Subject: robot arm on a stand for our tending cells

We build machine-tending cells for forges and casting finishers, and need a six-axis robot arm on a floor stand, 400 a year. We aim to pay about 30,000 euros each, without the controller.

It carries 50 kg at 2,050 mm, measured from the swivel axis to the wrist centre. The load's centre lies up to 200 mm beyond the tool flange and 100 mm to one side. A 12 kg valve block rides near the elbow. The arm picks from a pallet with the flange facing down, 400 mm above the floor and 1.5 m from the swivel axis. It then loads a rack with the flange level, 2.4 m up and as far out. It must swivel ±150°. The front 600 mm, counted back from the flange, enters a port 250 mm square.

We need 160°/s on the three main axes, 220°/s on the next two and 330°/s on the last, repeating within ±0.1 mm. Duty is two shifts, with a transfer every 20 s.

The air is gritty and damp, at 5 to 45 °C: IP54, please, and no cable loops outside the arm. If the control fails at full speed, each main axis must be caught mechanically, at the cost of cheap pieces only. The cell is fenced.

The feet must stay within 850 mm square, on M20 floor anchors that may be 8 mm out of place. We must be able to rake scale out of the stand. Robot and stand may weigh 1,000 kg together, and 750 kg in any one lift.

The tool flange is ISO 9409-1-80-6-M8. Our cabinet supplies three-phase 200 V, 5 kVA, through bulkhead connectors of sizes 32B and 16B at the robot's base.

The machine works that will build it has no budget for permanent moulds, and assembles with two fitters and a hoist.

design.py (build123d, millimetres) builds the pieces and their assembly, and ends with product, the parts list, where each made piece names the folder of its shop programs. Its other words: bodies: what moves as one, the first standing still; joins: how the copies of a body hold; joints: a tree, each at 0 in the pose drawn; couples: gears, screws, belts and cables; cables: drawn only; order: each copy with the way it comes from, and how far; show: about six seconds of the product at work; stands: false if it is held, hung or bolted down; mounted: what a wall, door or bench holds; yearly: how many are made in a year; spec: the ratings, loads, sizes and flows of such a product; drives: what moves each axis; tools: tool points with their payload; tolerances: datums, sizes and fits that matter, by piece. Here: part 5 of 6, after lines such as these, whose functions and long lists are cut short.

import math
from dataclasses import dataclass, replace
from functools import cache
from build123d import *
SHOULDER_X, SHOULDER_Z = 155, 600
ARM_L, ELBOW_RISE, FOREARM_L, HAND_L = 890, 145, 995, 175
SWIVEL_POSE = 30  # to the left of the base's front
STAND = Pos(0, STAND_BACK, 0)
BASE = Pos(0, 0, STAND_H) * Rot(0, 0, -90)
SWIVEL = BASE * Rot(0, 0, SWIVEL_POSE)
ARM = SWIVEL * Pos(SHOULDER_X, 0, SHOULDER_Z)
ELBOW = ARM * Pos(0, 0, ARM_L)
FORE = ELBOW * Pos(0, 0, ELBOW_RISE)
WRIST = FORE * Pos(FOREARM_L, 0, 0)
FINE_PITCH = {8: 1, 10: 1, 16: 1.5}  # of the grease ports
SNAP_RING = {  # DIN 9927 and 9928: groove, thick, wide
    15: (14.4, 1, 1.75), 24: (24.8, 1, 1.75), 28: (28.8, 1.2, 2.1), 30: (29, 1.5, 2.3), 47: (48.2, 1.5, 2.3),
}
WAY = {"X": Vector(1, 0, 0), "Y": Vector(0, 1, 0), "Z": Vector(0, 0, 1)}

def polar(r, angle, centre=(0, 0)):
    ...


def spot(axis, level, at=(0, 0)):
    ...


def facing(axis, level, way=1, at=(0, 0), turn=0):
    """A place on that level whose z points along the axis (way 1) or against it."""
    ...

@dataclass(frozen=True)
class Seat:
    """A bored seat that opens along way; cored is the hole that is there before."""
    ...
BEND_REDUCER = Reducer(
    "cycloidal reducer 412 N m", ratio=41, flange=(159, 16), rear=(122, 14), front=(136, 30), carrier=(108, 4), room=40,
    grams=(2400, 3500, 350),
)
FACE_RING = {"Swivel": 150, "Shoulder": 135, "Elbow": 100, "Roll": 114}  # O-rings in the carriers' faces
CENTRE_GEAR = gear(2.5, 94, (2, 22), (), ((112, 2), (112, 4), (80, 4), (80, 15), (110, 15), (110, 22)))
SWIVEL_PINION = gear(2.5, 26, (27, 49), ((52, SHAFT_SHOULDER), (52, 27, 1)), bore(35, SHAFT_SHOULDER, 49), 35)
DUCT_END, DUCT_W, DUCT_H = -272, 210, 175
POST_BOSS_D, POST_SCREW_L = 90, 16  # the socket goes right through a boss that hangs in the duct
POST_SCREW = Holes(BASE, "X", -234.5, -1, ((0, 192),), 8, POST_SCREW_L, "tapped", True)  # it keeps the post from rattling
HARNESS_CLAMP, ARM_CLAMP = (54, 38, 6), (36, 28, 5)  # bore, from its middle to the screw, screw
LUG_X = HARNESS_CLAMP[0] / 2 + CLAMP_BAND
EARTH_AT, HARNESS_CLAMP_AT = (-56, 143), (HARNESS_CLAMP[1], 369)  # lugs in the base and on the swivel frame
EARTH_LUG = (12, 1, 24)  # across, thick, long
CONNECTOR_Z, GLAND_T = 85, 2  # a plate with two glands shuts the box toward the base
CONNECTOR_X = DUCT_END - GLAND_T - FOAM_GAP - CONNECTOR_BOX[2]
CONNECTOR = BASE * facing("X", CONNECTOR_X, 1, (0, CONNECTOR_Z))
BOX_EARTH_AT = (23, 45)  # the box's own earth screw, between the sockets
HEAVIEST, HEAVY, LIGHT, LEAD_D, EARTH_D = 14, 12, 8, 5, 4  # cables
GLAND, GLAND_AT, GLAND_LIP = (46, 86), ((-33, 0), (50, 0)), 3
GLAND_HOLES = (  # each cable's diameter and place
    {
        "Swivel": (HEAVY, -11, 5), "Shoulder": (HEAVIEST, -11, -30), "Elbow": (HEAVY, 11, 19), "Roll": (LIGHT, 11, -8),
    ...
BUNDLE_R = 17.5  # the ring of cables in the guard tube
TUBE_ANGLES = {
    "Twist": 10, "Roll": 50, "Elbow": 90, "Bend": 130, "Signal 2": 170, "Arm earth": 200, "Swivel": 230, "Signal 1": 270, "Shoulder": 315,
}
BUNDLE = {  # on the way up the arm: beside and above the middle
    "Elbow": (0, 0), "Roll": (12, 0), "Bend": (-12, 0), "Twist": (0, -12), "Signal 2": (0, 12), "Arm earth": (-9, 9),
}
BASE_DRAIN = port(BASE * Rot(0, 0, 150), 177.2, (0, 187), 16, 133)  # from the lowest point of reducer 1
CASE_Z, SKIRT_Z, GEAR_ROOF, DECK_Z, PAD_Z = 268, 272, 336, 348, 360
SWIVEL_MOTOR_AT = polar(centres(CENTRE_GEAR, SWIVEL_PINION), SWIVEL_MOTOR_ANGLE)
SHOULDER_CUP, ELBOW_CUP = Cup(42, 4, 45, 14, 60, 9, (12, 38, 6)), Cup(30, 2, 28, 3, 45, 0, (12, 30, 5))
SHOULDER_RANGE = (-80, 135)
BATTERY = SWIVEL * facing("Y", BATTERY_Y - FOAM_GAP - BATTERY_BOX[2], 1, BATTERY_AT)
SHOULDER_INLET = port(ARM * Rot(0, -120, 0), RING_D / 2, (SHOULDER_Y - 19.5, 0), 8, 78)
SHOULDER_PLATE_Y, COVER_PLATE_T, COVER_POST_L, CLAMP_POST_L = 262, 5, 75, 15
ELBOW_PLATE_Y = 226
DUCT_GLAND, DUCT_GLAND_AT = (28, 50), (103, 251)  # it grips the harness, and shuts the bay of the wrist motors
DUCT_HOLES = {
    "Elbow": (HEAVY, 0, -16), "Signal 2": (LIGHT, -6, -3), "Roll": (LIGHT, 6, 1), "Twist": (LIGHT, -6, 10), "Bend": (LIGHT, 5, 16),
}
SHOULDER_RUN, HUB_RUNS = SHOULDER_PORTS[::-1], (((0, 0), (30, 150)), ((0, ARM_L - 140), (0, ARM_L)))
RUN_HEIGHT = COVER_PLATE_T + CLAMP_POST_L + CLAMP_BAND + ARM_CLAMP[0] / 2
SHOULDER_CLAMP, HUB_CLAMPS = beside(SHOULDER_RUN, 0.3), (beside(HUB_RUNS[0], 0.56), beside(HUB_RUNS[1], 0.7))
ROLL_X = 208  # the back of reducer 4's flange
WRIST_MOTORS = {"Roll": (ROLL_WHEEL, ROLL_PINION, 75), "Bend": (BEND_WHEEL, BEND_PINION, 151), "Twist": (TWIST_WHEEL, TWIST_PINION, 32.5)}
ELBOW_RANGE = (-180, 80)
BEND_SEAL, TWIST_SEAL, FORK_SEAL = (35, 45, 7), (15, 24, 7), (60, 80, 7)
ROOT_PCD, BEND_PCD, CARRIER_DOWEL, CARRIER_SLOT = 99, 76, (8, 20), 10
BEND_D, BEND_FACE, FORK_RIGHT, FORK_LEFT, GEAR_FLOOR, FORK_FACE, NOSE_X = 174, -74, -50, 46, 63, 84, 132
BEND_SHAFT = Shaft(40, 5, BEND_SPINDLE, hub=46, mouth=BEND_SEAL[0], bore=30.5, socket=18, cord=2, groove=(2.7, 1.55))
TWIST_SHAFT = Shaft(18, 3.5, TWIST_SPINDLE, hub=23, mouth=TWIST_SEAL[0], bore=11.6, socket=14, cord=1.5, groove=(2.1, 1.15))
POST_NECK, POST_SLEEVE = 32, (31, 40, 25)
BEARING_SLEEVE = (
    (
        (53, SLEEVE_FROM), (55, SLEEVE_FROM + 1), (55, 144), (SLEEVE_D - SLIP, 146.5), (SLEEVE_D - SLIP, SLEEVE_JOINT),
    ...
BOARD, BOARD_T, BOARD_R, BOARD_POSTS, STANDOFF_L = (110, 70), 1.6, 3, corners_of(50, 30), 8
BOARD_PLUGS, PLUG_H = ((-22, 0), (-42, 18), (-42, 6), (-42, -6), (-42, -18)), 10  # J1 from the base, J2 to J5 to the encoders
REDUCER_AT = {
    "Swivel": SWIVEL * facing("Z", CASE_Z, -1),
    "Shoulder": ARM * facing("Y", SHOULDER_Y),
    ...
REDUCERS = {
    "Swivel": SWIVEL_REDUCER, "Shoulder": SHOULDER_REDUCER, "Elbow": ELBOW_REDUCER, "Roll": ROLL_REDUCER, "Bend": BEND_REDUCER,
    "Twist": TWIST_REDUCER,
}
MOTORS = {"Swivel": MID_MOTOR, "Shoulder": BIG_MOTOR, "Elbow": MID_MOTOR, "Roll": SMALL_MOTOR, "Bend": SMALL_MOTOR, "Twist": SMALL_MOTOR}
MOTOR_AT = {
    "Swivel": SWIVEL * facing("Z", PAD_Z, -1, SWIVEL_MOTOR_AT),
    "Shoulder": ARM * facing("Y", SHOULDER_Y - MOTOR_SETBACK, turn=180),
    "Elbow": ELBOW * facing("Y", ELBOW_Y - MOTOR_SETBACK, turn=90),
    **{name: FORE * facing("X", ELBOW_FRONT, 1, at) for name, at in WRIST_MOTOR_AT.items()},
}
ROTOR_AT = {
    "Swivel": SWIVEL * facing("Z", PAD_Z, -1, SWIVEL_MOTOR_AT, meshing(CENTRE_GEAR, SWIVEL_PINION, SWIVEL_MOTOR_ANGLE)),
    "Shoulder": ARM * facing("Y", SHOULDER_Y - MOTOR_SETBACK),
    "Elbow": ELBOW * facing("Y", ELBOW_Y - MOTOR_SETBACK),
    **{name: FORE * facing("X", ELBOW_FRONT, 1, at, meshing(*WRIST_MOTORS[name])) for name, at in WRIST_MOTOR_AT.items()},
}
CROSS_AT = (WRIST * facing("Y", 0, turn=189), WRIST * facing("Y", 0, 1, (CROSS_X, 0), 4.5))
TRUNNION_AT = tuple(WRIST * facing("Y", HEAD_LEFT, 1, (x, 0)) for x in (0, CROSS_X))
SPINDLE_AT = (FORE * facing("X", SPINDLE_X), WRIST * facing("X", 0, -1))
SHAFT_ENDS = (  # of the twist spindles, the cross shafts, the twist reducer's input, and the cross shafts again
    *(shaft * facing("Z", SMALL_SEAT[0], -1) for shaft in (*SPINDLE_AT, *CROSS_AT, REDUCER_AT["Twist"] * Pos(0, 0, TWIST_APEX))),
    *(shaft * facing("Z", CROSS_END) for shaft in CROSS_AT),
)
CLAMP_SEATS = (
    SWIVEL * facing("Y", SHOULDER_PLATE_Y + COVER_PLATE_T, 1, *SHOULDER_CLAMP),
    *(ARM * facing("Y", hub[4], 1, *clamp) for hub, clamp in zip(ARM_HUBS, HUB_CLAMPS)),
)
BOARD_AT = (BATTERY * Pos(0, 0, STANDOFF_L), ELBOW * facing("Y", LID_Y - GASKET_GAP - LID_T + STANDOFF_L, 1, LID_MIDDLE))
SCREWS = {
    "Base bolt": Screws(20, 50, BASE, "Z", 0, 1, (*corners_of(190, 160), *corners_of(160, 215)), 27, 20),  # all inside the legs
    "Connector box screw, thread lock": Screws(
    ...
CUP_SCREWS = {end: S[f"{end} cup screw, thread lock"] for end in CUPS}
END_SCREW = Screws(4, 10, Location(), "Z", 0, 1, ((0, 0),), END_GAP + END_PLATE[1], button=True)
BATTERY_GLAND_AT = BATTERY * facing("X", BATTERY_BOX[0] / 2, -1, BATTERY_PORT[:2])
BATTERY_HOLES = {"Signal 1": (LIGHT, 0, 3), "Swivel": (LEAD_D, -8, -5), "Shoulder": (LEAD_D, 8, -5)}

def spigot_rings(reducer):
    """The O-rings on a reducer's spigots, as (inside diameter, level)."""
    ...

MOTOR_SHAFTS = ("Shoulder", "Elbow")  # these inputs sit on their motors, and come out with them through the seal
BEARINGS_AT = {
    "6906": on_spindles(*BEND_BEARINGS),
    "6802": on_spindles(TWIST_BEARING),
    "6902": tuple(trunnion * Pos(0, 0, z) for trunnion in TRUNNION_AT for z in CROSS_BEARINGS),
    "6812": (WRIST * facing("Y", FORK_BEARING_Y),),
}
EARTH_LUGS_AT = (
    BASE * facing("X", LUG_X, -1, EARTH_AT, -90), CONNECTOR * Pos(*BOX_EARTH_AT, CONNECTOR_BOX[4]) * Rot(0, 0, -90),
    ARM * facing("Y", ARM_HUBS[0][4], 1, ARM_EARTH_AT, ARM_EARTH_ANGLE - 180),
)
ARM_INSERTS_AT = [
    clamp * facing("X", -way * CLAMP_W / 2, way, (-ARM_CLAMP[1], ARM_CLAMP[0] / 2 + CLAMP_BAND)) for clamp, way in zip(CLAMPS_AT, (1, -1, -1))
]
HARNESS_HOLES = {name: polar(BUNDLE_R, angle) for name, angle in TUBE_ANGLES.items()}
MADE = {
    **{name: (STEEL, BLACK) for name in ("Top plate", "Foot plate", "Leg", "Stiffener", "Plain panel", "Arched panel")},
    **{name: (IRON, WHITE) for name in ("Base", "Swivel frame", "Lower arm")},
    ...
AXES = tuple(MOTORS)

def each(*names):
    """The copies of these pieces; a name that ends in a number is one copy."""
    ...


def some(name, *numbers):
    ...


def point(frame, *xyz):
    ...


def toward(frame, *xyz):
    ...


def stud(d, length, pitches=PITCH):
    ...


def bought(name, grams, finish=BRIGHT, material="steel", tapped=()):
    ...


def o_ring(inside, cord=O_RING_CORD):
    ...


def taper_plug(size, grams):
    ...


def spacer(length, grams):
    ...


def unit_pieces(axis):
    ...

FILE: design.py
PIECES = {
    **{
        name: {"folder": name.lower().replace(" ", "_"), "material": material, "finish": finish}
        for name, (material, finish) in MADE.items()
    },
    **{name: piece for axis in AXES for name, piece in unit_pieces(axis).items()},
    **{name: {"bought": joint.bought, "finish": "zinc steel"} for name, joint in SCREWS.items()},
    **{
        f"{name} {ring} ring": piece
        for name, piece in (
            ("Bend shaft bearing", bought("ball bearing 6906 C3 30x47x9", 22)),
            ("Twist shaft bearing", bought("ball bearing 6802 C3 15x24x5", 3.5)),
            ("Cross bearing", bought("ball bearing 6902 C3 15x28x7", 8)), ("Fork bearing", bought("ball bearing 6812 C3 60x78x10", 52)),
        )
        for ring in ("inner", "outer")
    },
    "Needle bearing": bought("needle roller bearing HK1512 15x21x12", 11),
    **{
        f"{name} snap ring": bought(f"snap ring clip DIN {standard} {seat}x{SNAP_RING[seat][1]}", grams, material="spring steel") | {"flexible": True}
        for name, standard, seat, grams in (
            ("Twist spindle", 9927, 15, 0.7), ("Twist bearing", 9928, 24, 1), ("Bend spindle", 9927, 30, 2.5), ("Sleeve", 9928, 47, 4),
            ("Cross", 9928, 28, 1.6),
        )
    },

    **{
        f"{name} seal": bought("shaft lip seal {}x{}x{} FKM".format(*sizes), grams, "black rubber", "rubber FKM")
        for name, sizes, grams in (("Bend spindle", BEND_SEAL, 9), ("Twist spindle", TWIST_SEAL, 4), ("Fork", FORK_SEAL, 25))
    },
    "Small mitre shim": bought("shim ring DIN 988 12x18x1", 1),
    "Large mitre shim": bought("shim ring DIN 988 25x35x1", 4),
    "Bend mitre washer": bought("washer DIN 440 R 9x28x3", 13, "zinc steel"),
    "End screw, thread lock": {"bought": END_SCREW.bought, "finish": "zinc steel"},
    "Wrist washer": {"bought": "ISO7089 M10", "finish": "zinc steel"},
    "Base washer": {"bought": "ISO7089 M20"},
    "Base dowel": {"bought": "ISO2338 12x32"},
    "Diamond pin": bought("relieved locating pin 12 m6 x 32, hardened", 25),
    "Plate dowel": {"bought": "ISO2338 8x36"},
    "Wrist dowel": {"bought": "ISO2338 8x16"},
    "Carrier dowel": {"bought": "ISO2338 {}x{}".format(*CARRIER_DOWEL)},
    "Stop post screw, thread lock": {"bought": f"ISO4026 M{POST_SCREW.d}x{POST_SCREW_L}"},
    **{name: taper_plug(8, 2) for name in ("Drain plug", "Port plug", "Wrist plug")},
    "Hub drain plug": taper_plug(10, 4),
    "Base drain plug": taper_plug(16, 13),
    "Board standoff": {"bought": "STANDOFF M3x8"},  # self-clinching, drawn without its head
    "Bend key": bought("parallel key DIN 6885-3 A 8x5x18", 5),
    **{f"{name} key": bought("parallel key DIN 6885 B 4x4x14", 2) for name in ("Twist", "Cross")},
    "Large mitre gear": bought("mitre gear module 2, 25 teeth, case-hardened steel, finished bore 25 with keyway DIN 6885-3", 190),
    "Small mitre gear": bought("mitre gear module 1.5, 20 teeth, case-hardened steel, finished bore 12 with keyway DIN 6885", 45),
    "Harness clamp": bought(f"rubber-lined cable clamp DIN 3016, {HARNESS_CLAMP[0]} mm", 48, "zinc steel"),
    **{
        f"{name} clamp insert": bought(f"split strain relief insert for {len(holes)} cables, {clamp[0]} round", grams, "black rubber", "rubber EPDM")
        for name, clamp, holes, grams in (("Harness", HARNESS_CLAMP, TUBE_ANGLES, 36), ("Arm", ARM_CLAMP, BUNDLE, 16))
    },
    # Flange sealant closes the other faces round the grease: the motors' flanges on axes 1 and 4 to 6, the gear case's two faces, the
    # bend's carrier and the trunnion. It closes the threads of the plugs and of the motor screws that end in grease. Round the electrics it
    # closes the gland plate on the base, the elbow's plate on its duct, the motor cover and the rear lid. Its film is not drawn
    **{f"{name} hub seal": o_ring(shaft.mouth, shaft.cord) for name, shaft in (("Bend", BEND_SHAFT), ("Twist", TWIST_SHAFT))},
    **{f"{axis} carrier seal": o_ring(inside) for axis, inside in FACE_RING.items()},
    "Bend housing seal": o_ring(spigot_rings(BEND_REDUCER)[1][0]),
    "Wrist seal": o_ring(BEARING_SLEEVE[2][1].floor),
    "Guard tube seal": bought("shaft lip seal 70x90x10 NBR", 30, "black rubber", "rubber NBR"),
    "Input seal": bought("shaft lip seal 55x72x8 FKM", 20, "black rubber", "rubber FKM"),
    "Harness grommet": bought("open cable grommet for an 80 mm hole", 40, "black rubber", "rubber EPDM"),
    **{
        name: bought(f"split sealing grommet IP54 for {len(holes)} cables, {seat}", grams, "black rubber", "rubber EPDM")
        for name, holes, seat, grams in (
            ("Power gland", GLAND_HOLES[0], "46x86", 35), ("Signal gland", GLAND_HOLES[1], "46x86", 40), ("Duct gland", DUCT_HOLES, "28x50", 15),
            ("Battery box grommet", BATTERY_HOLES, "32 round", 8),
        )
    },
    "Stop post buffer": bought("urethane buffer sleeve {1}x{0}x{2}".format(*POST_SLEEVE), 15, "black rubber", "rubber"),
    **{
        f"{name} buffer": bought("urethane buffer washer {1}x{0}x{2}".format(*cup.buffer), grams, "black rubber", "rubber")
        for name, cup, grams in (("Shoulder", SHOULDER_CUP, 7), ("Elbow", ELBOW_CUP, 3.5))
    },
    "Eye bolt": bought("eye bolt DIN 580 M16", 280, "zinc steel", tapped=[stud(16, 27)]),
    "Grease nipple": bought("grease nipple DIN 71412 M8x1", 5, "zinc steel", tapped=[stud(8, 5.5, FINE_PITCH)]),
    **{f"{where} cover post": spacer(COVER_POST_L, 45) for where in ("Shoulder", "Elbow")},
    "Clamp spacer": spacer(CLAMP_POST_L, 10),
    "Arm clamp": bought(f"rubber-lined cable clamp DIN 3016, {ARM_CLAMP[0]} mm", 31, "zinc steel"),
    "Earth lug": bought("ring terminal DIN 46234 6-6, tinned", 3, "steel", "copper"),
    "Power socket nut": {"bought": "ISO4032 M5", "finish": "zinc steel"},
    "Socket nut": {"bought": "ISO4032 M4", "finish": "zinc steel"},
    "Earth nut": {"bought": "ISO4032 M6", "finish": "zinc steel"},
    "Power socket": bought(
        "modular bulkhead connector size 32B, keyed, 3 contacts 100 A, 6 contacts 70 A, 20 contacts 16 A and earth", 750, "light grey paint",
        "aluminium",
    ),
    "Signal socket": bought("bulkhead connector size 16B, keyed, 72 contacts 10 A", 300, "light grey paint", "aluminium"),
}


def motor_case(axis):
    return f"{axis} motor stator", f"{axis} brake", f"{axis} encoder"


def reducer_case(axis):
    return f"{axis} reducer case", f"{axis} main bearing", f"{axis} reducer seal"


def pinion_set(axis):
    k = list(WRIST_MOTORS).index(axis) + 1
    return f"{axis} motor rotor", f"{axis} pinion", f"Holding plate-{k}", f"Wrist pinion screw, thread lock-{k}"


def end_set(*numbers):
    return *some("End plate", *numbers), *some("End screw, thread lock", *numbers)


def cross_set(k):
    return (
        f"Cross shaft-{k}", f"Cross gear-{k}", f"Small mitre gear-{k + 1}", f"Small mitre shim-{k + 1}", *end_set(k + 2, k + 5),
        *some("Cross key", 2 * k - 1, 2 * k), *some("Cross bearing inner ring", 2 * k - 1, 2 * k),
    )


def both(*names):
    """The copies at the elbow and in the wrist."""
    return [copy for name in names for copy in some(name, 1, 2)]


BODIES = {
    "base": each("Base"),
    "swivel": each(
        "Swivel frame", *reducer_case("Swivel"), "Swivel case screw", "Guard tube seal", *motor_case("Swivel"), "Swivel motor screw",
        "Hood", "Hood screw", "Battery box", "Battery box screw, thread lock", "Battery box grommet", "Backup board-1",
        *some("Board standoff", 1, 2, 3, 4), "Swivel board screw", "Eye bolt", "Shoulder buffer", *some("Grease nipple", 1, 2),
        "Drain plug-1", "Harness clamp", "Harness clamp screw, thread lock",
        "Clamp spacer-1", "Arm clamp-1", "Shoulder clamp screw, thread lock", "Shoulder plate", "Shoulder plate screw, thread lock",
        "Shoulder cover post", "Shoulder cover", "Shoulder cover screw",
        *some("Harness grommet", 1, 2), *motor_case("Shoulder"), "Shoulder motor screw", "Input seal-1", *reducer_case("Shoulder"),
        "Shoulder case screw", "Battery box end", "Battery box gasket", "Harness clamp insert", "Arm clamp insert-1", "Shoulder crush cup",
        "Front cup screw, thread lock", "Rear cup screw, thread lock",
    ),
    "lower arm": each(
        "Lower arm", "Shoulder reducer carrier", "Shoulder carrier screw", "Elbow reducer carrier", "Elbow carrier screw", "Stop block",
        "Stop block screw", "Hub drain plug", *some("Port plug", 5, 6, 7, 8), "Shoulder carrier seal", "Elbow carrier seal", "Earth lug-3",
        "Arm earth screw, serrated head", "Clamp spacer-2", *some("Arm clamp", 2, 3), "Hub clamp screw, thread lock",
        "Elbow clamp screw, thread lock", *some("Arm clamp insert", 2, 3),
    ),
    "elbow": each(
        "Elbow housing", *reducer_case("Elbow"), "Elbow case screw", "Input seal-2", *motor_case("Elbow"), "Elbow motor screw",
        "Motor cover", "Motor cover screw", *some("Port plug", 1, 2, 3, 4), "Lid gasket", "Lid", "Lid screw, thread lock", "Backup board-2",
        *some("Board standoff", 5, 6, 7, 8), "Elbow board screw", "Elbow plate", "Elbow plate screw, thread lock", "Harness grommet-3",
        "Elbow cover post", "Elbow cover", "Elbow cover screw", "Motor plate", "Motor plate screw", "Plate dowel",
        *(name for axis in WRIST_MOTORS for name in motor_case(axis)), "Wrist motor screw", "Gear case",
        "Gear case screw", "Bridge screw", *some("Grease nipple", 3, 4), "Drain plug-2", "Elbow buffer",
        *reducer_case("Roll"), "Roll case screw", "Rear lid", "Rear lid screw, thread lock", "Rear lid top screw, thread lock",
        "Duct gland", "Elbow crush cup", "Bridge cup screw, thread lock", "Fold cup screw, thread lock",
    ),
    "forearm": each(
        "Forearm", "Roll reducer carrier", "Roll carrier screw", "Bearing sleeve", "Sleeve shim", "Sleeve snap ring", "Sleeve screw",
        *some("Bend shaft bearing outer ring", 2, 3, 4), *both("Bend spindle seal"), "Wrist body", "Wrist screw", "Wrist washer",
        "Wrist dowel", "Bend reducer carrier", "Bend carrier screw", "Trunnion", "Trunnion screw", "Fork bearing inner ring",
        *some("Cross bearing outer ring", 1, 2), "Cross snap ring-1", "Roll carrier seal", "Wrist seal", "Wrist plug-1", *both("Carrier dowel"),
    ),
    "wrist": each(
        "Wrist housing", *reducer_case("Bend"), "Bend cover", "Bend case screw", "Fork bearing outer ring", "Fork seal", "Cartridge",
        "Cartridge screw", *some("Cross bearing outer ring", 3, 4), "Cross snap ring-2", "Gear cover gasket", "Gear cover", "Gear cover screw",
        *reducer_case("Twist"), "Twist case screw", "Bend housing seal", *some("Wrist plug", 2, 3, 4, 5, 6),
    ),
    "flange": each("Tool flange", "Flange screw, thread lock", "Twist reducer carrier"),
    "centre gear": each("Centre gear", "Centre gear screw", "Swivel reducer input"),
    "swivel rotor": each("Swivel motor rotor", "Swivel pinion", "Large holding plate", "Swivel pinion screw, thread lock"),
    "shoulder rotor": each("Shoulder motor rotor", "Shoulder reducer input", "Shoulder input screw"),
    "elbow rotor": each("Elbow motor rotor", "Elbow reducer input", "Elbow input screw"),
    "roll wheel": each("Roll wheel", "Roll wheel screw", "Roll reducer input", "Bend shaft bearing outer ring-1"),
    "roll rotor": each(*pinion_set("Roll")),
    "bend input": each(
        "Bend reducer input", "Large mitre gear-2", "Large mitre shim", "Bend key-3", "Bend mitre washer", "Bend mitre screw, thread lock",
    ),
    "bend shaft": each(
        "Bend shaft", "Bend wheel", "Large mitre gear-1", *some("Bend shaft bearing inner ring", 1, 2, 3, 4),
        *both(
            "Bend spindle", "Bend key", "Bearing spacer", "Bend spindle snap ring", "Needle bearing", "Twist shaft bearing outer ring",
            "Twist bearing snap ring", "Twist spindle seal", "Bend hub", "Bend hub seal",
        ),
    ),
    "bend rotor": each(*pinion_set("Bend")),
    "twist input": each("Twist reducer input", "Small mitre gear-4", "Small mitre shim-4", "Twist key-3", *end_set(5)),
    "front cross shaft": each(*cross_set(2)),
    "rear cross shaft": each(*cross_set(1)),
    "twist shaft": each(
        "Twist shaft", "Twist wheel", "Small mitre gear-1", "Small mitre shim-1", *end_set(1, 2),
        *both("Twist spindle", "Twist key", "Twist shaft bearing inner ring", "Twist spindle snap ring", "Twist hub", "Twist hub seal"),
    ),
    "twist rotor": each(*pinion_set("Twist")),
}


def hinge(name, on, moves, place, travel=None):
    return {
        "name": name, "type": "hinge", "on": on, "moves": moves, "at": point(place, 0, 0, 0), "axis": toward(place, 0, 0, 1),
        **({"range": list(travel)} if travel else {}),
    }


def idler(body, on, place):
    return hinge(body, on, body, place)


# The robot works behind a fence, so its joints have no finger guards. Axis 1 meets its buffer 3 degrees past each limit, and axes 2
# and 3 theirs 1 degree past.
JOINTS = [
    hinge("swivel", "base", "swivel", SWIVEL * facing("Z", CASE_Z), (-165 - SWIVEL_POSE, 165 - SWIVEL_POSE)),
    hinge("shoulder", "swivel", "lower arm", ARM * facing("Y", 80), SHOULDER_RANGE),
    hinge("elbow", "lower arm", "elbow", ELBOW * facing("Y", 90), ELBOW_RANGE),
    hinge("roll", "elbow", "forearm", FORE * facing("X", ROLL_X), (-360, 360)),
    hinge("bend", "forearm", "wrist", WRIST * facing("Y", 0), (-125, 125)),
    hinge("twist", "wrist", "flange", WRIST * facing("X", NOSE_X), (-450, 450)),
    idler("centre gear", "swivel", SWIVEL * facing("Z", CASE_Z)),
    idler("swivel rotor", "swivel", SWIVEL * facing("Z", PAD_Z, 1, SWIVEL_MOTOR_AT)),
    idler("shoulder rotor", "swivel", ROTOR_AT["Shoulder"]),
    idler("elbow rotor", "elbow", ROTOR_AT["Elbow"]),
    idler("roll wheel", "elbow", FORE * facing("X", ROLL_X)),
    *(idler(f"{axis.lower()} rotor", "elbow", ROTOR_AT[axis]) for axis in WRIST_MOTORS),
    idler("bend input", "wrist", REDUCER_AT["Bend"]),
    idler("bend shaft", "forearm", BEARINGS_AT["6906"][1]),
    idler("twist input", "wrist", REDUCER_AT["Twist"]),
    idler("front cross shaft", "wrist", TRUNNION_AT[1]),
    idler("rear cross shaft", "forearm", TRUNNION_AT[0]),
    idler("twist shaft", "forearm", BEARINGS_AT["6802"][0]),
]


def through_reducer(follows, drive, axis, sign):
    return {
        "follows": follows, "drive": drive, "ratio": sign * REDUCERS[axis].ratio,
        "between": each(f"{axis} reducer input", f"{axis} reducer carrier"), "unit": True,
    }


def geared(follows, drive, follower, driver, ratio):
    return {"follows": follows, "drive": drive, "ratio": ratio, "between": each(follower, driver)}


STAGE = {
    "Swivel": CENTRE_GEAR.teeth / SWIVEL_PINION.teeth, "Shoulder": 1, "Elbow": 1,
    **{axis: wheel.teeth / pinion.teeth for axis, (wheel, pinion, _) in WRIST_MOTORS.items()},
}
# The wrist's axes are coupled. The bend and twist wheels turn with roll as well as with their own shafts, and the rear cross shaft turns
# by the bend's angle less that of the front one; the controller adds these terms. A couple here has one drive, so they are left out,
# and each pair is given as it runs with the other axes at rest
COUPLES = [
    through_reducer("centre gear", "swivel", "Swivel", 1),
    geared("swivel rotor", "centre gear", "Swivel pinion", "Centre gear", -STAGE["Swivel"]),
    through_reducer("shoulder rotor", "shoulder", "Shoulder", 1),
    through_reducer("elbow rotor", "elbow", "Elbow", -1),
    through_reducer("roll wheel", "roll", "Roll", -1),
    geared("roll rotor", "roll wheel", "Roll pinion", "Roll wheel", -STAGE["Roll"]),
    through_reducer("bend input", "bend", "Bend", -1),
    geared("bend shaft", "bend input", "Large mitre gear-1", "Large mitre gear-2", 1 / BEND_REDUCER.ratio - 1),  # the input counts from the swinging housing
    geared("bend rotor", "bend shaft", "Bend pinion", "Bend wheel", -STAGE["Bend"]),
    through_reducer("twist input", "twist", "Twist", 1),
    geared("front cross shaft", "twist input", "Small mitre gear-3", "Small mitre gear-4", -1),
    geared("rear cross shaft", "front cross shaft", "Cross gear-1", "Cross gear-2", -1),
    geared("twist shaft", "rear cross shaft", "Small mitre gear-1", "Small mitre gear-2", 1),
    geared("twist rotor", "twist shaft", "Twist pinion", "Twist wheel", -STAGE["Twist"]),
]
EFFICIENCY, PEAK = 0.8, 2.5


def drive(axis, speed, **more):
    rated = MOTORS[axis].torque * REDUCERS[axis].ratio * STAGE[axis] * EFFICIENCY
    return {
        "joint": axis.lower(), "by": each(f"{axis} motor stator", f"{axis} motor rotor"), "rated": round(rated),
        "peak": round(rated * PEAK), "speed": speed, "brake": True, **more,
    }


def joined(kind, *pairs):
    return [[a, b, kind] for first, second in pairs for a in each(first) for b in each(second)]


JOINS = [
    # MAG fillet welds
    *joined(
        "weld", ("Leg", "Top plate"), ("Leg", "Stiffener"), ("Leg-1", "Foot plate-1"), ("Leg-2", "Foot plate-1"), ("Leg-3", "Foot plate-2"),
        ("Leg-4", "Foot plate-2"),
    ),
    *joined(
        "weld",
        *(
            (panel_copy, f"Leg-{k}")
            for panel_copy, legs in (
                ("Plain panel-1", (3, 4)), ("Plain panel-2", (1, 2)), ("Arched panel-1", (1, 4)), ("Arched panel-2", (2, 3)),
            )
            for k in legs
        ),
    ),
    # TIG fillet welds, unbroken: along walls and floor of each box, and round each hub's soft socket
    *joined(
        "weld", ("Connector box end", "Connector box"), ("Battery box end", "Battery box"), ("Bend hub", "Bend shaft"),
        ("Twist hub", "Twist shaft"),
    ),
    *joined("glue", *((f"{name} buffer-{k}", f"{name} crush cup-{k}") for name in ("Shoulder", "Elbow") for k in (1, 2))),
    *joined("clamp", ("Harness clamp", "Harness clamp insert"), *((f"Arm clamp-{k}", f"Arm clamp insert-{k}") for k in (1, 2, 3))),
    # The bend wheel and the first large mitre gear are warmed to 160 C and shrunk on, so no force passes through a bearing; the fit alone
    # carries five times their peak torque. The wrist's other gears slide on, and an end screw clamps each against its shoulder or shim
    *joined(
        "press", ("Base dowel", "Top plate"), ("Diamond pin", "Top plate"), ("Guard tube", "Base"), ("Stop post buffer", "Stop post"),
        ("Carrier dowel-1", "Forearm"), ("Carrier dowel-2", "Wrist body"),
        ("Guard tube seal", "Swivel frame"), ("Input seal-1", "Swivel frame"), ("Input seal-2", "Elbow housing"),
        *((f"Board standoff-{k}", "Battery box" if k < 5 else "Lid") for k in range(1, 9)), ("Plate dowel", "Motor plate"),
        ("Wrist dowel", "Forearm"), ("Bend spindle seal-1", "Forearm"), ("Bend spindle seal-2", "Bearing sleeve"),
        ("Bend shaft bearing outer ring-1", "Roll wheel"), ("Bend wheel", "Bend spindle-1"), ("Large mitre gear-1", "Bend spindle-2"),
        *((f"Bend shaft bearing inner ring-{k}", f"Bend spindle-{(k + 1) // 2}") for k in range(1, 5)),
        *(
            (f"{name}-{k}", f"{seat} spindle-{k}")
            for k in (1, 2)
            for name, seat in (
                ("Needle bearing", "Bend"), ("Twist shaft bearing outer ring", "Bend"), ("Twist spindle seal", "Bend"),
                ("Twist shaft bearing inner ring", "Twist"),
            )
        ),
        ("Fork bearing inner ring", "Trunnion"), ("Fork seal", "Wrist housing"),
        *((f"Cross bearing inner ring-{k}", f"Cross shaft-{(k + 1) // 2}") for k in range(1, 5)),
        *((f"Cross bearing outer ring-{k}", "Trunnion" if k < 3 else "Cartridge") for k in range(1, 5)),
    ),
    *joined(
        "snap", ("Sleeve snap ring", "Bearing sleeve"), ("Cross snap ring-1", "Trunnion"), ("Cross snap ring-2", "Cartridge"),
        *(
            (f"{name} snap ring-{k}", f"{seat} spindle-{k}")
            for k in (1, 2)
            for name, seat in (("Bend spindle", "Bend"), ("Twist bearing", "Bend"), ("Twist spindle", "Twist"))
        ),
    ),
]


# ---------------------------------------------------------------- order of assembly
def put(names, frame=None, way=(0, 0, 1), travel=300):
    names = [names] if isinstance(names, str) else names
    step = {"put": [copy for name in names for copy in ([name] if name[0] == "@" else each(name))]}
    return step | ({"from": toward(frame, *way), "travel": travel} if frame else {})


def steered(names, frame, *moves):
    """Pieces that come in by several straight moves, listed from their place outward."""
    return put(names) | {"path": [toward(frame, *move) for move in moves]}


def screwed(name, copies_of=None, travel=0):
    joint = SCREWS[name]
    return put(copies_of or name, joint.link, WAY[joint.axis] * joint.way, travel or joint.length + joint.sink + 10)


def group(name, *steps):
    return {"group": name, "steps": list(steps)}


def motor(axis):
    return (*motor_case(axis), f"{axis} motor rotor")


def reducer(axis, *more):
    """A reducer with its O-rings, made ready on the bench."""
    parts = ("case", "carrier") if axis in MOTOR_SHAFTS else ("case", "carrier", "input")
    rings = [
        put(f"{axis} reducer seal", REDUCER_AT[axis], DOWN, 70),
        *([put(f"{axis} carrier seal", REDUCER_AT[axis], UP, 20)] if axis in FACE_RING else []),
    ]
    return group(f"{axis.lower()} reducer", put([f"{axis} reducer {part}" for part in parts] + [f"{axis} main bearing"]), *rings, *more)


def motor_with_input(axis):
    shaft = put(f"{axis} reducer input", REDUCER_AT[axis], UP, 60)
    return group(f"{axis.lower()} motor", put(motor(axis)), shaft, screwed(f"{axis} input screw"))


def bearing(name, *numbers):
    return [f"{name} {ring} ring-{k}" for k in numbers for ring in ("inner", "outer")]


def end_screw(k):
    return put(f"End plate-{k}", SHAFT_ENDS[k - 1], UP, 10), put(f"End screw, thread lock-{k}", SHAFT_ENDS[k - 1], UP, 20)


def spindles(k):
    """A pair of spindles with their bearings, made ready on the bench."""
    at = SPINDLE_AT[k - 1]
    return (
        group(
            f"twist spindle {k}", put(f"Twist spindle-{k}"), put(bearing("Twist shaft bearing", k), at, UP, 65),
            put(f"Twist spindle snap ring-{k}", at, UP, 60),
        ),
        group(
            f"spindles {k}", put(f"Bend spindle-{k}"), put(f"Needle bearing-{k}", at, UP, 165),
            put(bearing("Bend shaft bearing", 2 * k), at, DOWN, 130), put(f"Bearing spacer-{k}", at, DOWN, 120),
            put(bearing("Bend shaft bearing", 2 * k - 1), at, DOWN, 40), put(f"Bend spindle snap ring-{k}", at, DOWN, 30),
            put(f"Bend key-{k}", at, AHEAD, 20), put(f"@twist spindle {k}", at, UP, 205), put(f"Twist bearing snap ring-{k}", at, UP, 60),
            put(f"Twist spindle seal-{k}", at, UP, 55),
        ),
    )


def wrist_motor(axis, *moves):
    """A wrist motor takes its pinion on the bench, and goes in through the hatch."""
    (_, pinion, holding, screw), name, k = pinion_set(axis), f"{axis.lower()} motor", list(WRIST_MOTORS).index(axis)
    bench = (
        put(motor(axis)), put(pinion, FORE, AHEAD, 60), put(holding, FORE, AHEAD, 60),
        screwed("Wrist pinion screw, thread lock", [screw], 60),
    )
    return group(name, *bench), steered(f"@{name}", FORE, *moves), screwed(
        "Wrist motor screw", some("Wrist motor screw", *range(4 * k + 1, 4 * k + 5)), 270,
    )


def clamp_on(k, screws):
    seat = CLAMP_SEATS[k - 1]
    spacer = [put(f"Clamp spacer-{k}", seat, UP, 80)] if k < 3 else []
    clamp = group(f"arm clamp {k}", put(f"Arm clamp-{k}"), put(f"Arm clamp insert-{k}", seat, AHEAD, 25))
    return *spacer, clamp, put(f"@arm clamp {k}", seat, UP, 80), screwed(screws, travel=80)


def cup_on(end, name, k):
    """A crush cup takes its buffer on the bench."""
    seat, cup = CUP_SCREWS[end].tapped().mouths()[0], f"{end.lower()} cup"
    bench = group(cup, put(f"{name} crush cup-{k}"), put(f"{name} buffer-{k}", seat, UP, 10))
    return bench, put(f"@{cup}", seat, UP, 30), screwed(f"{end} cup screw, thread lock", travel=CUP_SCREWS[end].length + 5)


def welded_box(name, frame):
    return put(name), put(f"{name} end-1", frame, LEFT, 20), put(f"{name} end-2", frame, RIGHT, 20)


def welded_shaft(name):
    hubs = (put(f"{name} hub-{k}", at, DOWN, 30) for k, at in enumerate(SPINDLE_AT, 1))
    rings = (put(f"{name} hub seal-{k}", at, DOWN, 10) for k, at in enumerate(SPINDLE_AT, 1))
    return group(f"{name.lower()} tube", put(f"{name} shaft"), *hubs, *rings)


def base_bolts():
    for k, (x, y) in enumerate(SCREWS["Base bolt"].points, 1):
        yield from (steered(f"{name}-{k}", BASE, (0, 0, 70), (x, y, 0)) for name in ("Base washer", "Base bolt"))


def cross_unit(k):
    shaft = CROSS_AT[k - 1]
    return [
        group(
            f"cross shaft {k}", put(f"Cross shaft-{k}"), put(bearing("Cross bearing", 2 * k - 1), WRIST, RIGHT, 40),
            put(bearing("Cross bearing", 2 * k), WRIST, LEFT, 40),
        ),
        group(
            f"cross unit {k}", *([put("Trunnion"), put(bearing("Fork bearing", 1), WRIST, RIGHT, 50)] if k == 1 else [put("Cartridge")]),
            put(f"@cross shaft {k}", WRIST, RIGHT, 70), put(f"Cross snap ring-{k}", WRIST, RIGHT, 30),
            put(f"Small mitre shim-{k + 1}", WRIST, RIGHT, 25),
            put(some("Cross key", 2 * k - 1), shaft, AHEAD, 50), put(some("Cross key", 2 * k), shaft, UP, 20),
            put(f"Small mitre gear-{k + 1}", WRIST, RIGHT, 40), *end_screw(k + 2),
        ),
    ]


def board_in(name, k, screws, *cover):
    place = BOARD_AT[k - 1]
    return group(
        name, *cover, put(some("Board standoff", *range(4 * k - 3, 4 * k + 1)), place, DOWN, 20),
        put(f"Backup board-{k}", place, UP, 80), screwed(screws),
    )


AHEAD, BACK, LEFT, RIGHT, UP, DOWN = (1, 0, 0), (-1, 0, 0), (0, 1, 0), (0, -1, 0), (0, 0, 1), (0, 0, -1)
ORDER = [
    put("Foot plate"), put("Leg", STAND, UP, 50), *(put(f"Stiffener-{k}", STAND, UP, 520) for k in range(1, 5)),
    put("Top plate", STAND, UP, 50),
    put("Plain panel-1", STAND, RIGHT, 150), put("Plain panel-2", STAND, LEFT, 150), put("Arched panel-1", STAND, AHEAD, 150),
    put("Arched panel-2", STAND, BACK, 150), put(["Base dowel", "Diamond pin"], STAND, UP, 50),
    reducer("Swivel", put("Centre gear", SWIVEL, UP, 40), screwed("Centre gear screw")),
    group(
        "swivel", put("Swivel frame"), put("Guard tube seal", SWIVEL, DOWN, 100), put("@swivel reducer", SWIVEL, DOWN, 120),
        screwed("Swivel case screw"),
    ),
    group(
        "connectors", *welded_box("Connector box", CONNECTOR), screwed("Box earth screw, serrated head"),
        put("Earth lug-2", CONNECTOR, UP, 15), put("Earth nut", CONNECTOR, UP, 15),
        put(["Power socket", "Signal socket"], BASE, BACK, 40), screwed("Power socket screw, thread lock"),
        screwed("Socket screw, thread lock"), put(["Power socket nut", "Socket nut"], CONNECTOR, UP, 15),
    ),
    group("gland plate", put("Gland plate"), put(["Power gland", "Signal gland"], BASE, BACK, 20)),
    group(
        "foot", put("Base"), put("Guard tube", BASE, UP, 60), put("Stop post", BASE, UP, 90), put("Stop post buffer", BASE, UP, 40),
        put("Stop post screw, thread lock", BASE, BACK, 25), put("Base drain plug", BASE_DRAIN[0].link, AHEAD, 30), put("@swivel", BASE, UP, 200),
        screwed("Swivel carrier screw", travel=260), put("Earth lug-1", BASE, DOWN, 180), screwed("Earth screw, serrated head"),
        put("@gland plate", BASE, BACK, 40), put("Connector box gasket", BASE, BACK, 20),
        put("@connectors", BASE, BACK, 40), screwed("Connector box screw, thread lock"),
    ),
    put("@foot", BASE, UP, 60), *base_bolts(), put(["Eye bolt", "Grease nipple-1", "Drain plug-1"], SWIVEL, UP, 40),
    put("Grease nipple-2", SHOULDER_INLET[0].link, AHEAD, 30),
    group("harness clamp", put("Harness clamp"), put("Harness clamp insert", SWIVEL, UP, 25)), put("@harness clamp", SWIVEL, UP, 100),
    screwed("Harness clamp screw, thread lock"),
    group(
        "swivel motor", put(motor("Swivel")), put("Swivel pinion", SWIVEL, DOWN, 60), put("Large holding plate", SWIVEL, DOWN, 20),
        screwed("Swivel pinion screw, thread lock"),
    ),
    put("@swivel motor", SWIVEL, UP, 480), screwed("Swivel motor screw", travel=200),
    put("Input seal-1", ARM, LEFT, 120), reducer("Shoulder"), put("@shoulder reducer", ARM, LEFT, 250), screwed("Shoulder case screw"),
    motor_with_input("Shoulder"), put("@shoulder motor", ARM, RIGHT, 300), screwed("Shoulder motor screw", travel=200),
    *cup_on("Front", "Shoulder", 1), *cup_on("Rear", "Shoulder", 2),
    group(
        "lower arm", put("Lower arm"), put("Stop block", ARM, RIGHT, 50), screwed("Stop block screw"),
        put(some("Port plug", 5, 6, 7, 8), ARM, LEFT, 120), put("Hub drain plug", ARM, BACK, 30),
    ),
    put("@lower arm", ARM, LEFT, 250), screwed("Shoulder carrier screw", travel=130), put("Earth lug-3", ARM, LEFT, 80),
    screwed("Arm earth screw, serrated head", travel=80), *clamp_on(2, "Hub clamp screw, thread lock"),
    reducer("Elbow"),
    group("motor plate", put("Motor plate"), put("Plate dowel", FORE, AHEAD, 50)),
    group(
        "elbow", put("Elbow housing"), put(some("Port plug", 1, 2, 3, 4), ELBOW, LEFT, 30), *cup_on("Fold", "Elbow", 2),
        put("Grease nipple-3", ELBOW, DOWN, 30), put("Input seal-2", ELBOW, LEFT, 120),
        put("@elbow reducer", ELBOW, LEFT, 250), screwed("Elbow case screw"), put("@motor plate", FORE, AHEAD, 40),
        screwed("Motor plate screw"),
    ),
    put("@elbow", ELBOW, RIGHT, 400), screwed("Elbow carrier screw", travel=110), *clamp_on(3, "Elbow clamp screw, thread lock"),
    motor_with_input("Elbow"), put("@elbow motor", ELBOW, RIGHT, 300), screwed("Elbow motor screw", travel=200),
    reducer("Roll"),
    *spindles(1), group("roll wheel", put("@spindles 1"), put("Roll wheel", FORE, BACK, 60)),
    group(
        "forearm", put("Forearm"), put("Wrist dowel", FORE, AHEAD, 40), put("Bend spindle seal-1", FORE, BACK, 40),
        put("Carrier dowel-1", FORE, BACK, 30), put("@roll reducer", FORE, BACK, 40), screwed("Roll carrier screw"), put("Gear case", FORE, BACK, 80),
        screwed("Roll case screw", travel=90), put("Grease nipple-4", FORE, AHEAD, 30), put("Drain plug-2", FORE, RIGHT, 30),
        *cup_on("Bridge", "Elbow", 1), put("@roll wheel", FORE, BACK, 245), screwed("Roll wheel screw", travel=70),
        put("Bend wheel", FORE, BACK, 50), put("Twist key-1", FORE, LEFT, 20), put("Twist wheel", FORE, BACK, 40), *end_screw(1),
    ),
    put("@forearm", FORE, AHEAD, 100), screwed("Gear case screw"), screwed("Bridge screw"), welded_shaft("Twist"), welded_shaft("Bend"),
    put("@twist tube", FORE, AHEAD, 510), put("@bend tube", FORE, AHEAD, 550),
    reducer(
        "Bend", put("Bend housing seal", WRIST, LEFT, 70), put("Large mitre shim", WRIST, LEFT, 40),
        steered("Bend key-3", REDUCER_AT["Bend"], (4, 0, 0), (0, 0, 40)), put("Large mitre gear-2", WRIST, LEFT, 40),
        put("Bend mitre washer", WRIST, LEFT, 10), screwed("Bend mitre screw, thread lock"),
    ),
    reducer(
        "Twist", put("Small mitre shim-4", WRIST, BACK, 30), put("Twist key-3", REDUCER_AT["Twist"], AHEAD, 20),
        put("Small mitre gear-4", WRIST, BACK, 30), *end_screw(5),
    ),
    *cross_unit(1), *cross_unit(2), *spindles(2),
    group(
        "wrist input", put("Bearing sleeve"), put("Bend spindle seal-2", WRIST, BACK, 50), put("Sleeve shim", WRIST, AHEAD, 130),
        put("Wrist seal", WRIST, AHEAD, 120), put("@spindles 2", WRIST, AHEAD, 210), put("Sleeve snap ring", WRIST, AHEAD, 50),
        put("Small mitre shim-1", WRIST, AHEAD, 25), put("Twist key-2", WRIST, LEFT, 20), put("Large mitre gear-1", WRIST, AHEAD, 50),
        put("Small mitre gear-1", WRIST, AHEAD, 30), *end_screw(2),
    ),
    group("wrist housing", put("Wrist housing"), steered("Fork seal", WRIST, (0, -170, 0))),
    group(
        "wrist", put("Wrist body"), put("@wrist housing", WRIST, AHEAD, 160), put("Carrier dowel-2", WRIST, RIGHT, 50),
        put("@bend reducer", WRIST, RIGHT, 90), screwed("Bend carrier screw"), put("Bend cover", WRIST, RIGHT, 30), screwed("Bend case screw"),
        put("@cross unit 1", WRIST, LEFT, 90), screwed("Trunnion screw", travel=60), put("@cross unit 2", WRIST, LEFT, 90),
        screwed("Cartridge screw", travel=60), put("@wrist input", WRIST, BACK, 175), screwed("Sleeve screw"),
        put("Cross gear-1", WRIST, LEFT, 40), *end_screw(6), put("Cross gear-2", WRIST, LEFT, 40), *end_screw(7),
        put("Gear cover gasket", WRIST, LEFT, 20), put("Gear cover", WRIST, LEFT, 20), screwed("Gear cover screw"),
        put("@twist reducer", WRIST, AHEAD, 70), screwed("Twist case screw"), put("Tool flange", WRIST, AHEAD, 30),
        screwed("Flange screw, thread lock"), put(some("Wrist plug", 1, 3), WRIST, UP, 20), put("Wrist plug-2", WRIST, RIGHT, 20),
        put("Wrist plug-4", WRIST, DOWN, 20), put(some("Wrist plug", 5, 6), WRIST, LEFT, 20),
    ),
    put("@wrist", WRIST, AHEAD, 200),
    *(
        steered(some(name, *numbers), WRIST, (42, 0, 0), (0, 0, rise))
        for name in ("Wrist washer", "Wrist screw")
        for numbers, rise in (((1, 2), 80), ((3, 4), -80))
    ),
    *wrist_motor("Bend", (-340, 0, 0)), *wrist_motor("Twist", (-45, 0, 0), (0, -10, 0), (-295, 0, 0)), *wrist_motor("Roll", (-340, 0, 0)),
    steered("Rear lid", ELBOW, (-30, 0, 30)), screwed("Rear lid screw, thread lock"), screwed("Rear lid top screw, thread lock"),
    put("Hood", SWIVEL, UP, 460), screwed("Hood screw", travel=26), put("Battery box gasket", SWIVEL, RIGHT, 20),
    board_in("battery box", 1, "Swivel board screw", *welded_box("Battery box", BATTERY)),
    put("@battery box", SWIVEL, RIGHT, 120), screwed("Battery box screw, thread lock"),
    put("Battery box grommet", SWIVEL, AHEAD, 20),
    put("Shoulder plate", SWIVEL, LEFT, 80), screwed("Shoulder plate screw, thread lock"),
    put(some("Harness grommet", 1, 2), SWIVEL, LEFT, 30), *clamp_on(1, "Shoulder clamp screw, thread lock"),
    put("Shoulder cover post", SWIVEL, LEFT, 30), put("Shoulder cover", SWIVEL, LEFT, 100), screwed("Shoulder cover screw"),
    put("Elbow plate", ELBOW, LEFT, 30), screwed("Elbow plate screw, thread lock"), put("Harness grommet-3", ELBOW, LEFT, 30),
    put("Duct gland", ELBOW, LEFT, 30), put("Elbow cover post", ELBOW, LEFT, 30), put("Elbow cover", ELBOW, LEFT, 100),
    screwed("Elbow cover screw"),
    put("Motor cover", ELBOW, RIGHT, 100), screwed("Motor cover screw"), put("Lid gasket", ELBOW, RIGHT, 30),
    board_in("lid", 2, "Elbow board screw", put("Lid")), put("@lid", ELBOW, RIGHT, 40), screwed("Lid screw, thread lock"),
]

# ---------------------------------------------------------------- harness
# Each axis has a free length of harness between two grips: 500 mm for +-165 degrees of axis 1, from the glands to the clamp on the swivel
# frame; 340 mm for +-108 of axis 2 and 390 mm for +-130 of axis 3, each laid untwisted at the middle of its range. The cables are torsion
# types, and lie in a loose polyamide sleeve wherever they pass cast iron; the sleeve is not drawn
BEND_RADIUS, BOW = 3.5, 50  # bends in diameters; the slack in the base
HUB_LEAD, AXIS_3_RISE = 62, 10  # the bundle is straight from here to the first hub's clamp, and turns onto axis 3 so far above it
BOX_EARTH_LEAD = (
    (-5, -30, 10), (-5, -30, 42), (BOX_EARTH_AT[0], 2, 42), (BOX_EARTH_AT[0], 2, 5.5), (BOX_EARTH_AT[0], BOX_EARTH_AT[1] - EARTH_LUG[2], 5.5),
)
FRAMES = {"base": BASE, "swivel": SWIVEL, "lower arm": ARM, "elbow": ELBOW}


def cable(d, *legs, finish="black rubber"):
    """A cable through legs of (body, corners in that link's frame), rounded at each corner."""
    corners = [(body, Vector(point(FRAMES[body], *p))) for body, points in legs for p in points]
    ways = [(b - a).normalized() for (_, a), (_, b) in zip(corners, corners[1:])]
    through = [(*corners[0], ways[0])]
    for (body, p), before, after in zip(corners[1:], ways, ways[1:]):
        half, r = math.radians(before.get_angle(after)) / 2, BEND_RADIUS * d
        if half < 0.01:
            through.append((body, p, before))
            continue
        middle = p + (after - before).normalized() * r * (1 / math.cos(half) - 1)
        through += [
            (body, p - before * r * math.tan(half), before), (body, middle, (before + after).normalized()),
            (body, p + after * r * math.tan(half), after),
        ]
    return {"d": d, "finish": finish, "through": [[body, list(p), list(way)] for body, p, way in (*through, (*corners[-1], ways[-1]))]}


def within(frame, place, xyz, way, ahead):
    """A plug's point in a link's frame, after a point that lies ahead of it."""
    return [tuple((frame.inverse() * place * Pos(Vector(xyz) + Vector(way) * by)).position) for by in (ahead, 0)]


def motor_plug(axis, which, ahead):
    return within(SWIVEL if axis in ("Swivel", "Shoulder") else ELBOW, MOTOR_AT[axis], *MOTORS[axis].plugs[which][:2], ahead)


def board_plug(k, number, ahead):
    return within((SWIVEL, ELBOW)[k - 1], BOARD_AT[k - 1], (*BOARD_PLUGS[number - 1], BOARD_T + PLUG_H), (0, 0, 1), ahead)


def through_gland(name):
    """A cable's diameter, and its way from its socket through its gland."""
    k = name in GLAND_HOLES[1]
    d, u, v = GLAND_HOLES[k][name]
    return d, [(x, GLAND_AT[k][0] + u, CONNECTOR_Z + v) for x in (CONNECTOR_X + 10, DUCT_END + 25)]


def from_socket(name):
    """On through the base in a bow, to go up the guard tube."""
    d, (socket, gland) = through_gland(name)
    (x, y), (_, side, z) = polar(BUNDLE_R, TUBE_ANGLES[name] + SWIVEL_POSE), gland
    return d, ("base", [socket, gland, (-120, y + math.copysign(BOW, side), z), (x, y, z)])


def tube_top(name, z):
    return *HARNESS_HOLES[name], z


def to_arm(name):
    """From the guard tube under the shoulder's cover to axis 2."""
    u, v = BUNDLE[name]
    (x0, z0), (x1, z1) = (polar(u, SHOULDER_CLAMP[1] - 90, at) for at in SHOULDER_RUN)
    over = SHOULDER_PLATE_Y + RUN_HEIGHT + v
    (x0, z0), (x1, z1) = polar(-v, SHOULDER_CLAMP[1], (x0, z0)), polar(v, SHOULDER_CLAMP[1], (x1, z1))
    return "swivel", [tube_top(name, z0 + 4), (x0, 130, z0), (x0, over, z0), (x1, over, z1)]


def on_axis_2(leg, y):
    """Where a cable that came by this leg turns off axis 2, in the arm."""
    x, _, z = leg[1][-1]
    return x - SHOULDER_X, y, z - SHOULDER_Z


def to_elbow(name, *last):
    """Through the guard tube, both covers and the lower arm into the bay of the wrist motors."""
    swivel, (u, v), (d, du, dv), angle = to_arm(name), BUNDLE[name], DUCT_HOLES[name], HUB_CLAMPS[0][1]
    low, high = (point(ARM.inverse() * insert, u, v, 0)[1] for insert in ARM_INSERTS_AT[1:])
    (x0, z0), (x1, z1) = (polar(u, angle - 90, at) for at in (polar(HUB_LEAD, angle), HUB_RUNS[0][1]))
    arm = [
        on_axis_2(swivel, low), (x0, low, z0), (x1, low, z1), (x1, high, 600), (u, high, HUB_RUNS[1][0][1]),
        (u, high, ARM_L + AXIS_3_RISE + v),
    ]
    out, duct = ELBOW_PLATE_Y + COVER_PLATE_T + GLAND_LIP + BEND_RADIUS * d, (DUCT_GLAND_AT[0] + du, DUCT_GLAND_AT[1] + dv)
    elbow = [(u, out, AXIS_3_RISE + v), *((duct[0], y, duct[1]) for y in (out, 93)), *last]
    return cable(*from_socket(name), swivel, ("lower arm", arm), ("elbow", elbow))


def in_battery_gland(name, *levels):
    """Points on the line of a cable through the battery box's grommet."""
    return [tuple(point(SWIVEL.inverse() * BATTERY_GLAND_AT, *BATTERY_HOLES[name][1:], level)) for level in levels]


def arm_earth():
    swivel, lug = to_arm("Arm earth"), point(ARM.inverse() * EARTH_LUGS_AT[2], EARTH_LUG[2], 0, 3.5)
    return cable(*from_socket("Arm earth"), swivel, ("lower arm", [on_axis_2(swivel, lug[1]), lug]), finish="green rubber")


def base_earth():
    d, run = through_gland("Base earth")
    return cable(d, ("base", [*run, *((LUG_X - 3.5, EARTH_AT[0], z) for z in (run[0][2], EARTH_AT[1] - EARTH_LUG[2]))]), finish="green rubber")


# Electrics. The controller's cabinet, with drives, contactors and the two-channel stop circuit, is left out; its stop cuts the motor rail and the brake rail.
# Rails, all from the controller:
#   motors     200 V three-phase PWM from six drives, 5 kVA; Power socket
#   brakes     24 V DC, 5 A; Power socket, contacts 16 A: one for each brake's output and one for its return, but the returns of
#              brakes 4 to 6 share one
#   encoders   5 V DC, 3 A, of which the six take 0.75 A; Signal socket, through the backup boards
#   backup     3.6 V, 0.2 mA from the lithium cell on each backup board
#   earth      4 mm2 from the Power socket's earth contacts to a screw of their own on the base, the box and the lower arm, each on a spot
#              left bare. A core in each motor cable goes to the motor's frame, and earths the swivel frame and the elbow housing through
#              the motors' bare faces and screws, so no earth path crosses a bearing
#   screens    The signal cables and encoder leads are twisted pairs in a braided screen, and the motor cables have a braid too. A motor
#              cable's braid is clamped all round in the Power socket and in its plug. A signal cable's is clamped in the Signal socket and
#              ends on pins 1 and 12 of its board's J1; the board joins these to pin 1 of each outlet and, through two plated screw holes,
#              to the frame, apart from the 0 V. Each lead's braid runs on from there to the shell of its encoder's plug
# Each drive limits its motor's current and trips on overload; the cabinet's breaker and fuses guard the motor and brake rails. On each
# board a 1.1 A fuse guards the 5 V, and a resistor and a diode the cell. The boards are alike: two outlets of board 1 stay free.
# Motor 2 is wound for speed (0.68 N m/A), and gives its 26 N m up to 2,000 rpm. The cores are insulated with ETFE, for 150 C.
# Axis  motor: rated, peak   at top speed      driver   contacts  cable (motor, brake)   brake output   encoder input and cable
#   1   4.5 kW: 20 A, 50 A   3,780 rpm, 163 V  drive 1  70 A      4 x 4 mm2, 2 x 0.75    1, 1.1 A       1, RS-485: signal cable 1, board 1 J2
#   2   5.5 kW: 38 A, 95 A   4,230 rpm, 175 V  drive 2  100 A     4 x 6 mm2, 2 x 0.75    2, 1.3 A       2, RS-485: signal cable 1, board 1 J3
#   3   4.5 kW: 20 A, 50 A   3,780 rpm, 163 V  drive 3  70 A      4 x 4 mm2, 2 x 0.75    3, 1.1 A       3, RS-485: signal cable 2, board 2 J2
#   4   1 kW: 6 A, 15 A      4,420 rpm, 142 V  drive 4  16 A      4 x 1 mm2, 2 x 0.5     4, 0.4 A       4, RS-485: signal cable 2, board 2 J3
#   5   1 kW: 6 A, 15 A      4,480 rpm, 144 V  drive 5  16 A      4 x 1 mm2, 2 x 0.5     5, 0.4 A       5, RS-485: signal cable 2, board 2 J4
#   6   1 kW: 6 A, 15 A      4,440 rpm, 142 V  drive 6  16 A      4 x 1 mm2, 2 x 0.5     6, 0.4 A       6, RS-485: signal cable 2, board 2 J5
CABLES = [
    base_earth(), arm_earth(),
    cable(EARTH_D, ("base", [point(BASE.inverse() * CONNECTOR, *p) for p in BOX_EARTH_LEAD]), finish="green rubber"),
    cable(*from_socket("Swivel"), ("swivel", [tube_top("Swivel", 388), *motor_plug("Swivel", 0, 42)])),
    cable(*from_socket("Shoulder"), ("swivel", [tube_top("Shoulder", 422), *motor_plug("Shoulder", 0, 52)])),
    to_elbow("Elbow", (-112, 93, 233), (-106, -66, 120), (18, -66, 120), *motor_plug("Elbow", 0, 42)),
    to_elbow("Roll", (-79, 93, 254), *motor_plug("Roll", 0, 28)),
    to_elbow("Bend", (-20, 93, 272), (-92, 93, 258), *motor_plug("Bend", 0, 41)),
    to_elbow("Twist", (-79, 93, 263), *motor_plug("Twist", 0, 28)),
    cable(
        *from_socket("Signal 1"),
        ("swivel", [tube_top("Signal 1", 402), *in_battery_gland("Signal 1", -81, 19), (-160, -187, 455), *board_plug(1, 1, 29)]),
    ),
    to_elbow("Signal 2", (-101, 93, 244), (-101, -104, 211), *board_plug(2, 1, 28.4)),
    cable(LEAD_D, ("swivel", [*board_plug(1, 2, 18)[::-1], *in_battery_gland("Swivel", 89, -84), *motor_plug("Swivel", 1, 56)])),
    cable(
        LEAD_D,
        ("swivel", [*board_plug(1, 3, 25)[::-1], *in_battery_gland("Shoulder", 89, -101), (20, -70, 400), *motor_plug("Shoulder", 1, 87)]),
    ),
    cable(
        LEAD_D, ("elbow", [*board_plug(2, 2, 18)[::-1], (-76, -114, 193), (-66, -108, 106), (-20, -108, 106), *motor_plug("Elbow", 1, 28)]),
    ),
    cable(LEAD_D, ("elbow", [*board_plug(2, 3, 18)[::-1], (-74, -114, 205), *motor_plug("Roll", 1, 18)])),
    cable(LEAD_D, ("elbow", [*board_plug(2, 4, 18)[::-1], (-80, -114, 217), *motor_plug("Bend", 1, 20)])),
    cable(LEAD_D, ("elbow", [*board_plug(2, 5, 18)[::-1], (-74, -114, 229), *motor_plug("Twist", 1, 30)])),
]


def fits(frame, datum, features, *dowels, seats=0.04, pins=0.04):
    """A piece's seats are bored to H7. seats, pins: the zones in which they and its dowels stand; datum: a point on the face where it seats."""
    bores = [
        {"at": list(spot(s.axis, s.level - s.way * s.depth / 2, s.at)), "d": s.d, "size": "H7", "position": seats}
        for s in features
        if isinstance(s, Seat)
    ]
    holes = [{"at": point(mouth, 0, 0, -h.depth / 2), "d": h.d, "size": "H7", "position": pins} for h in dowels for mouth in h.mouths(frame)]
    return {"general": "ISO 2768-mK", "datums": [list(datum)], "features": bores + holes}
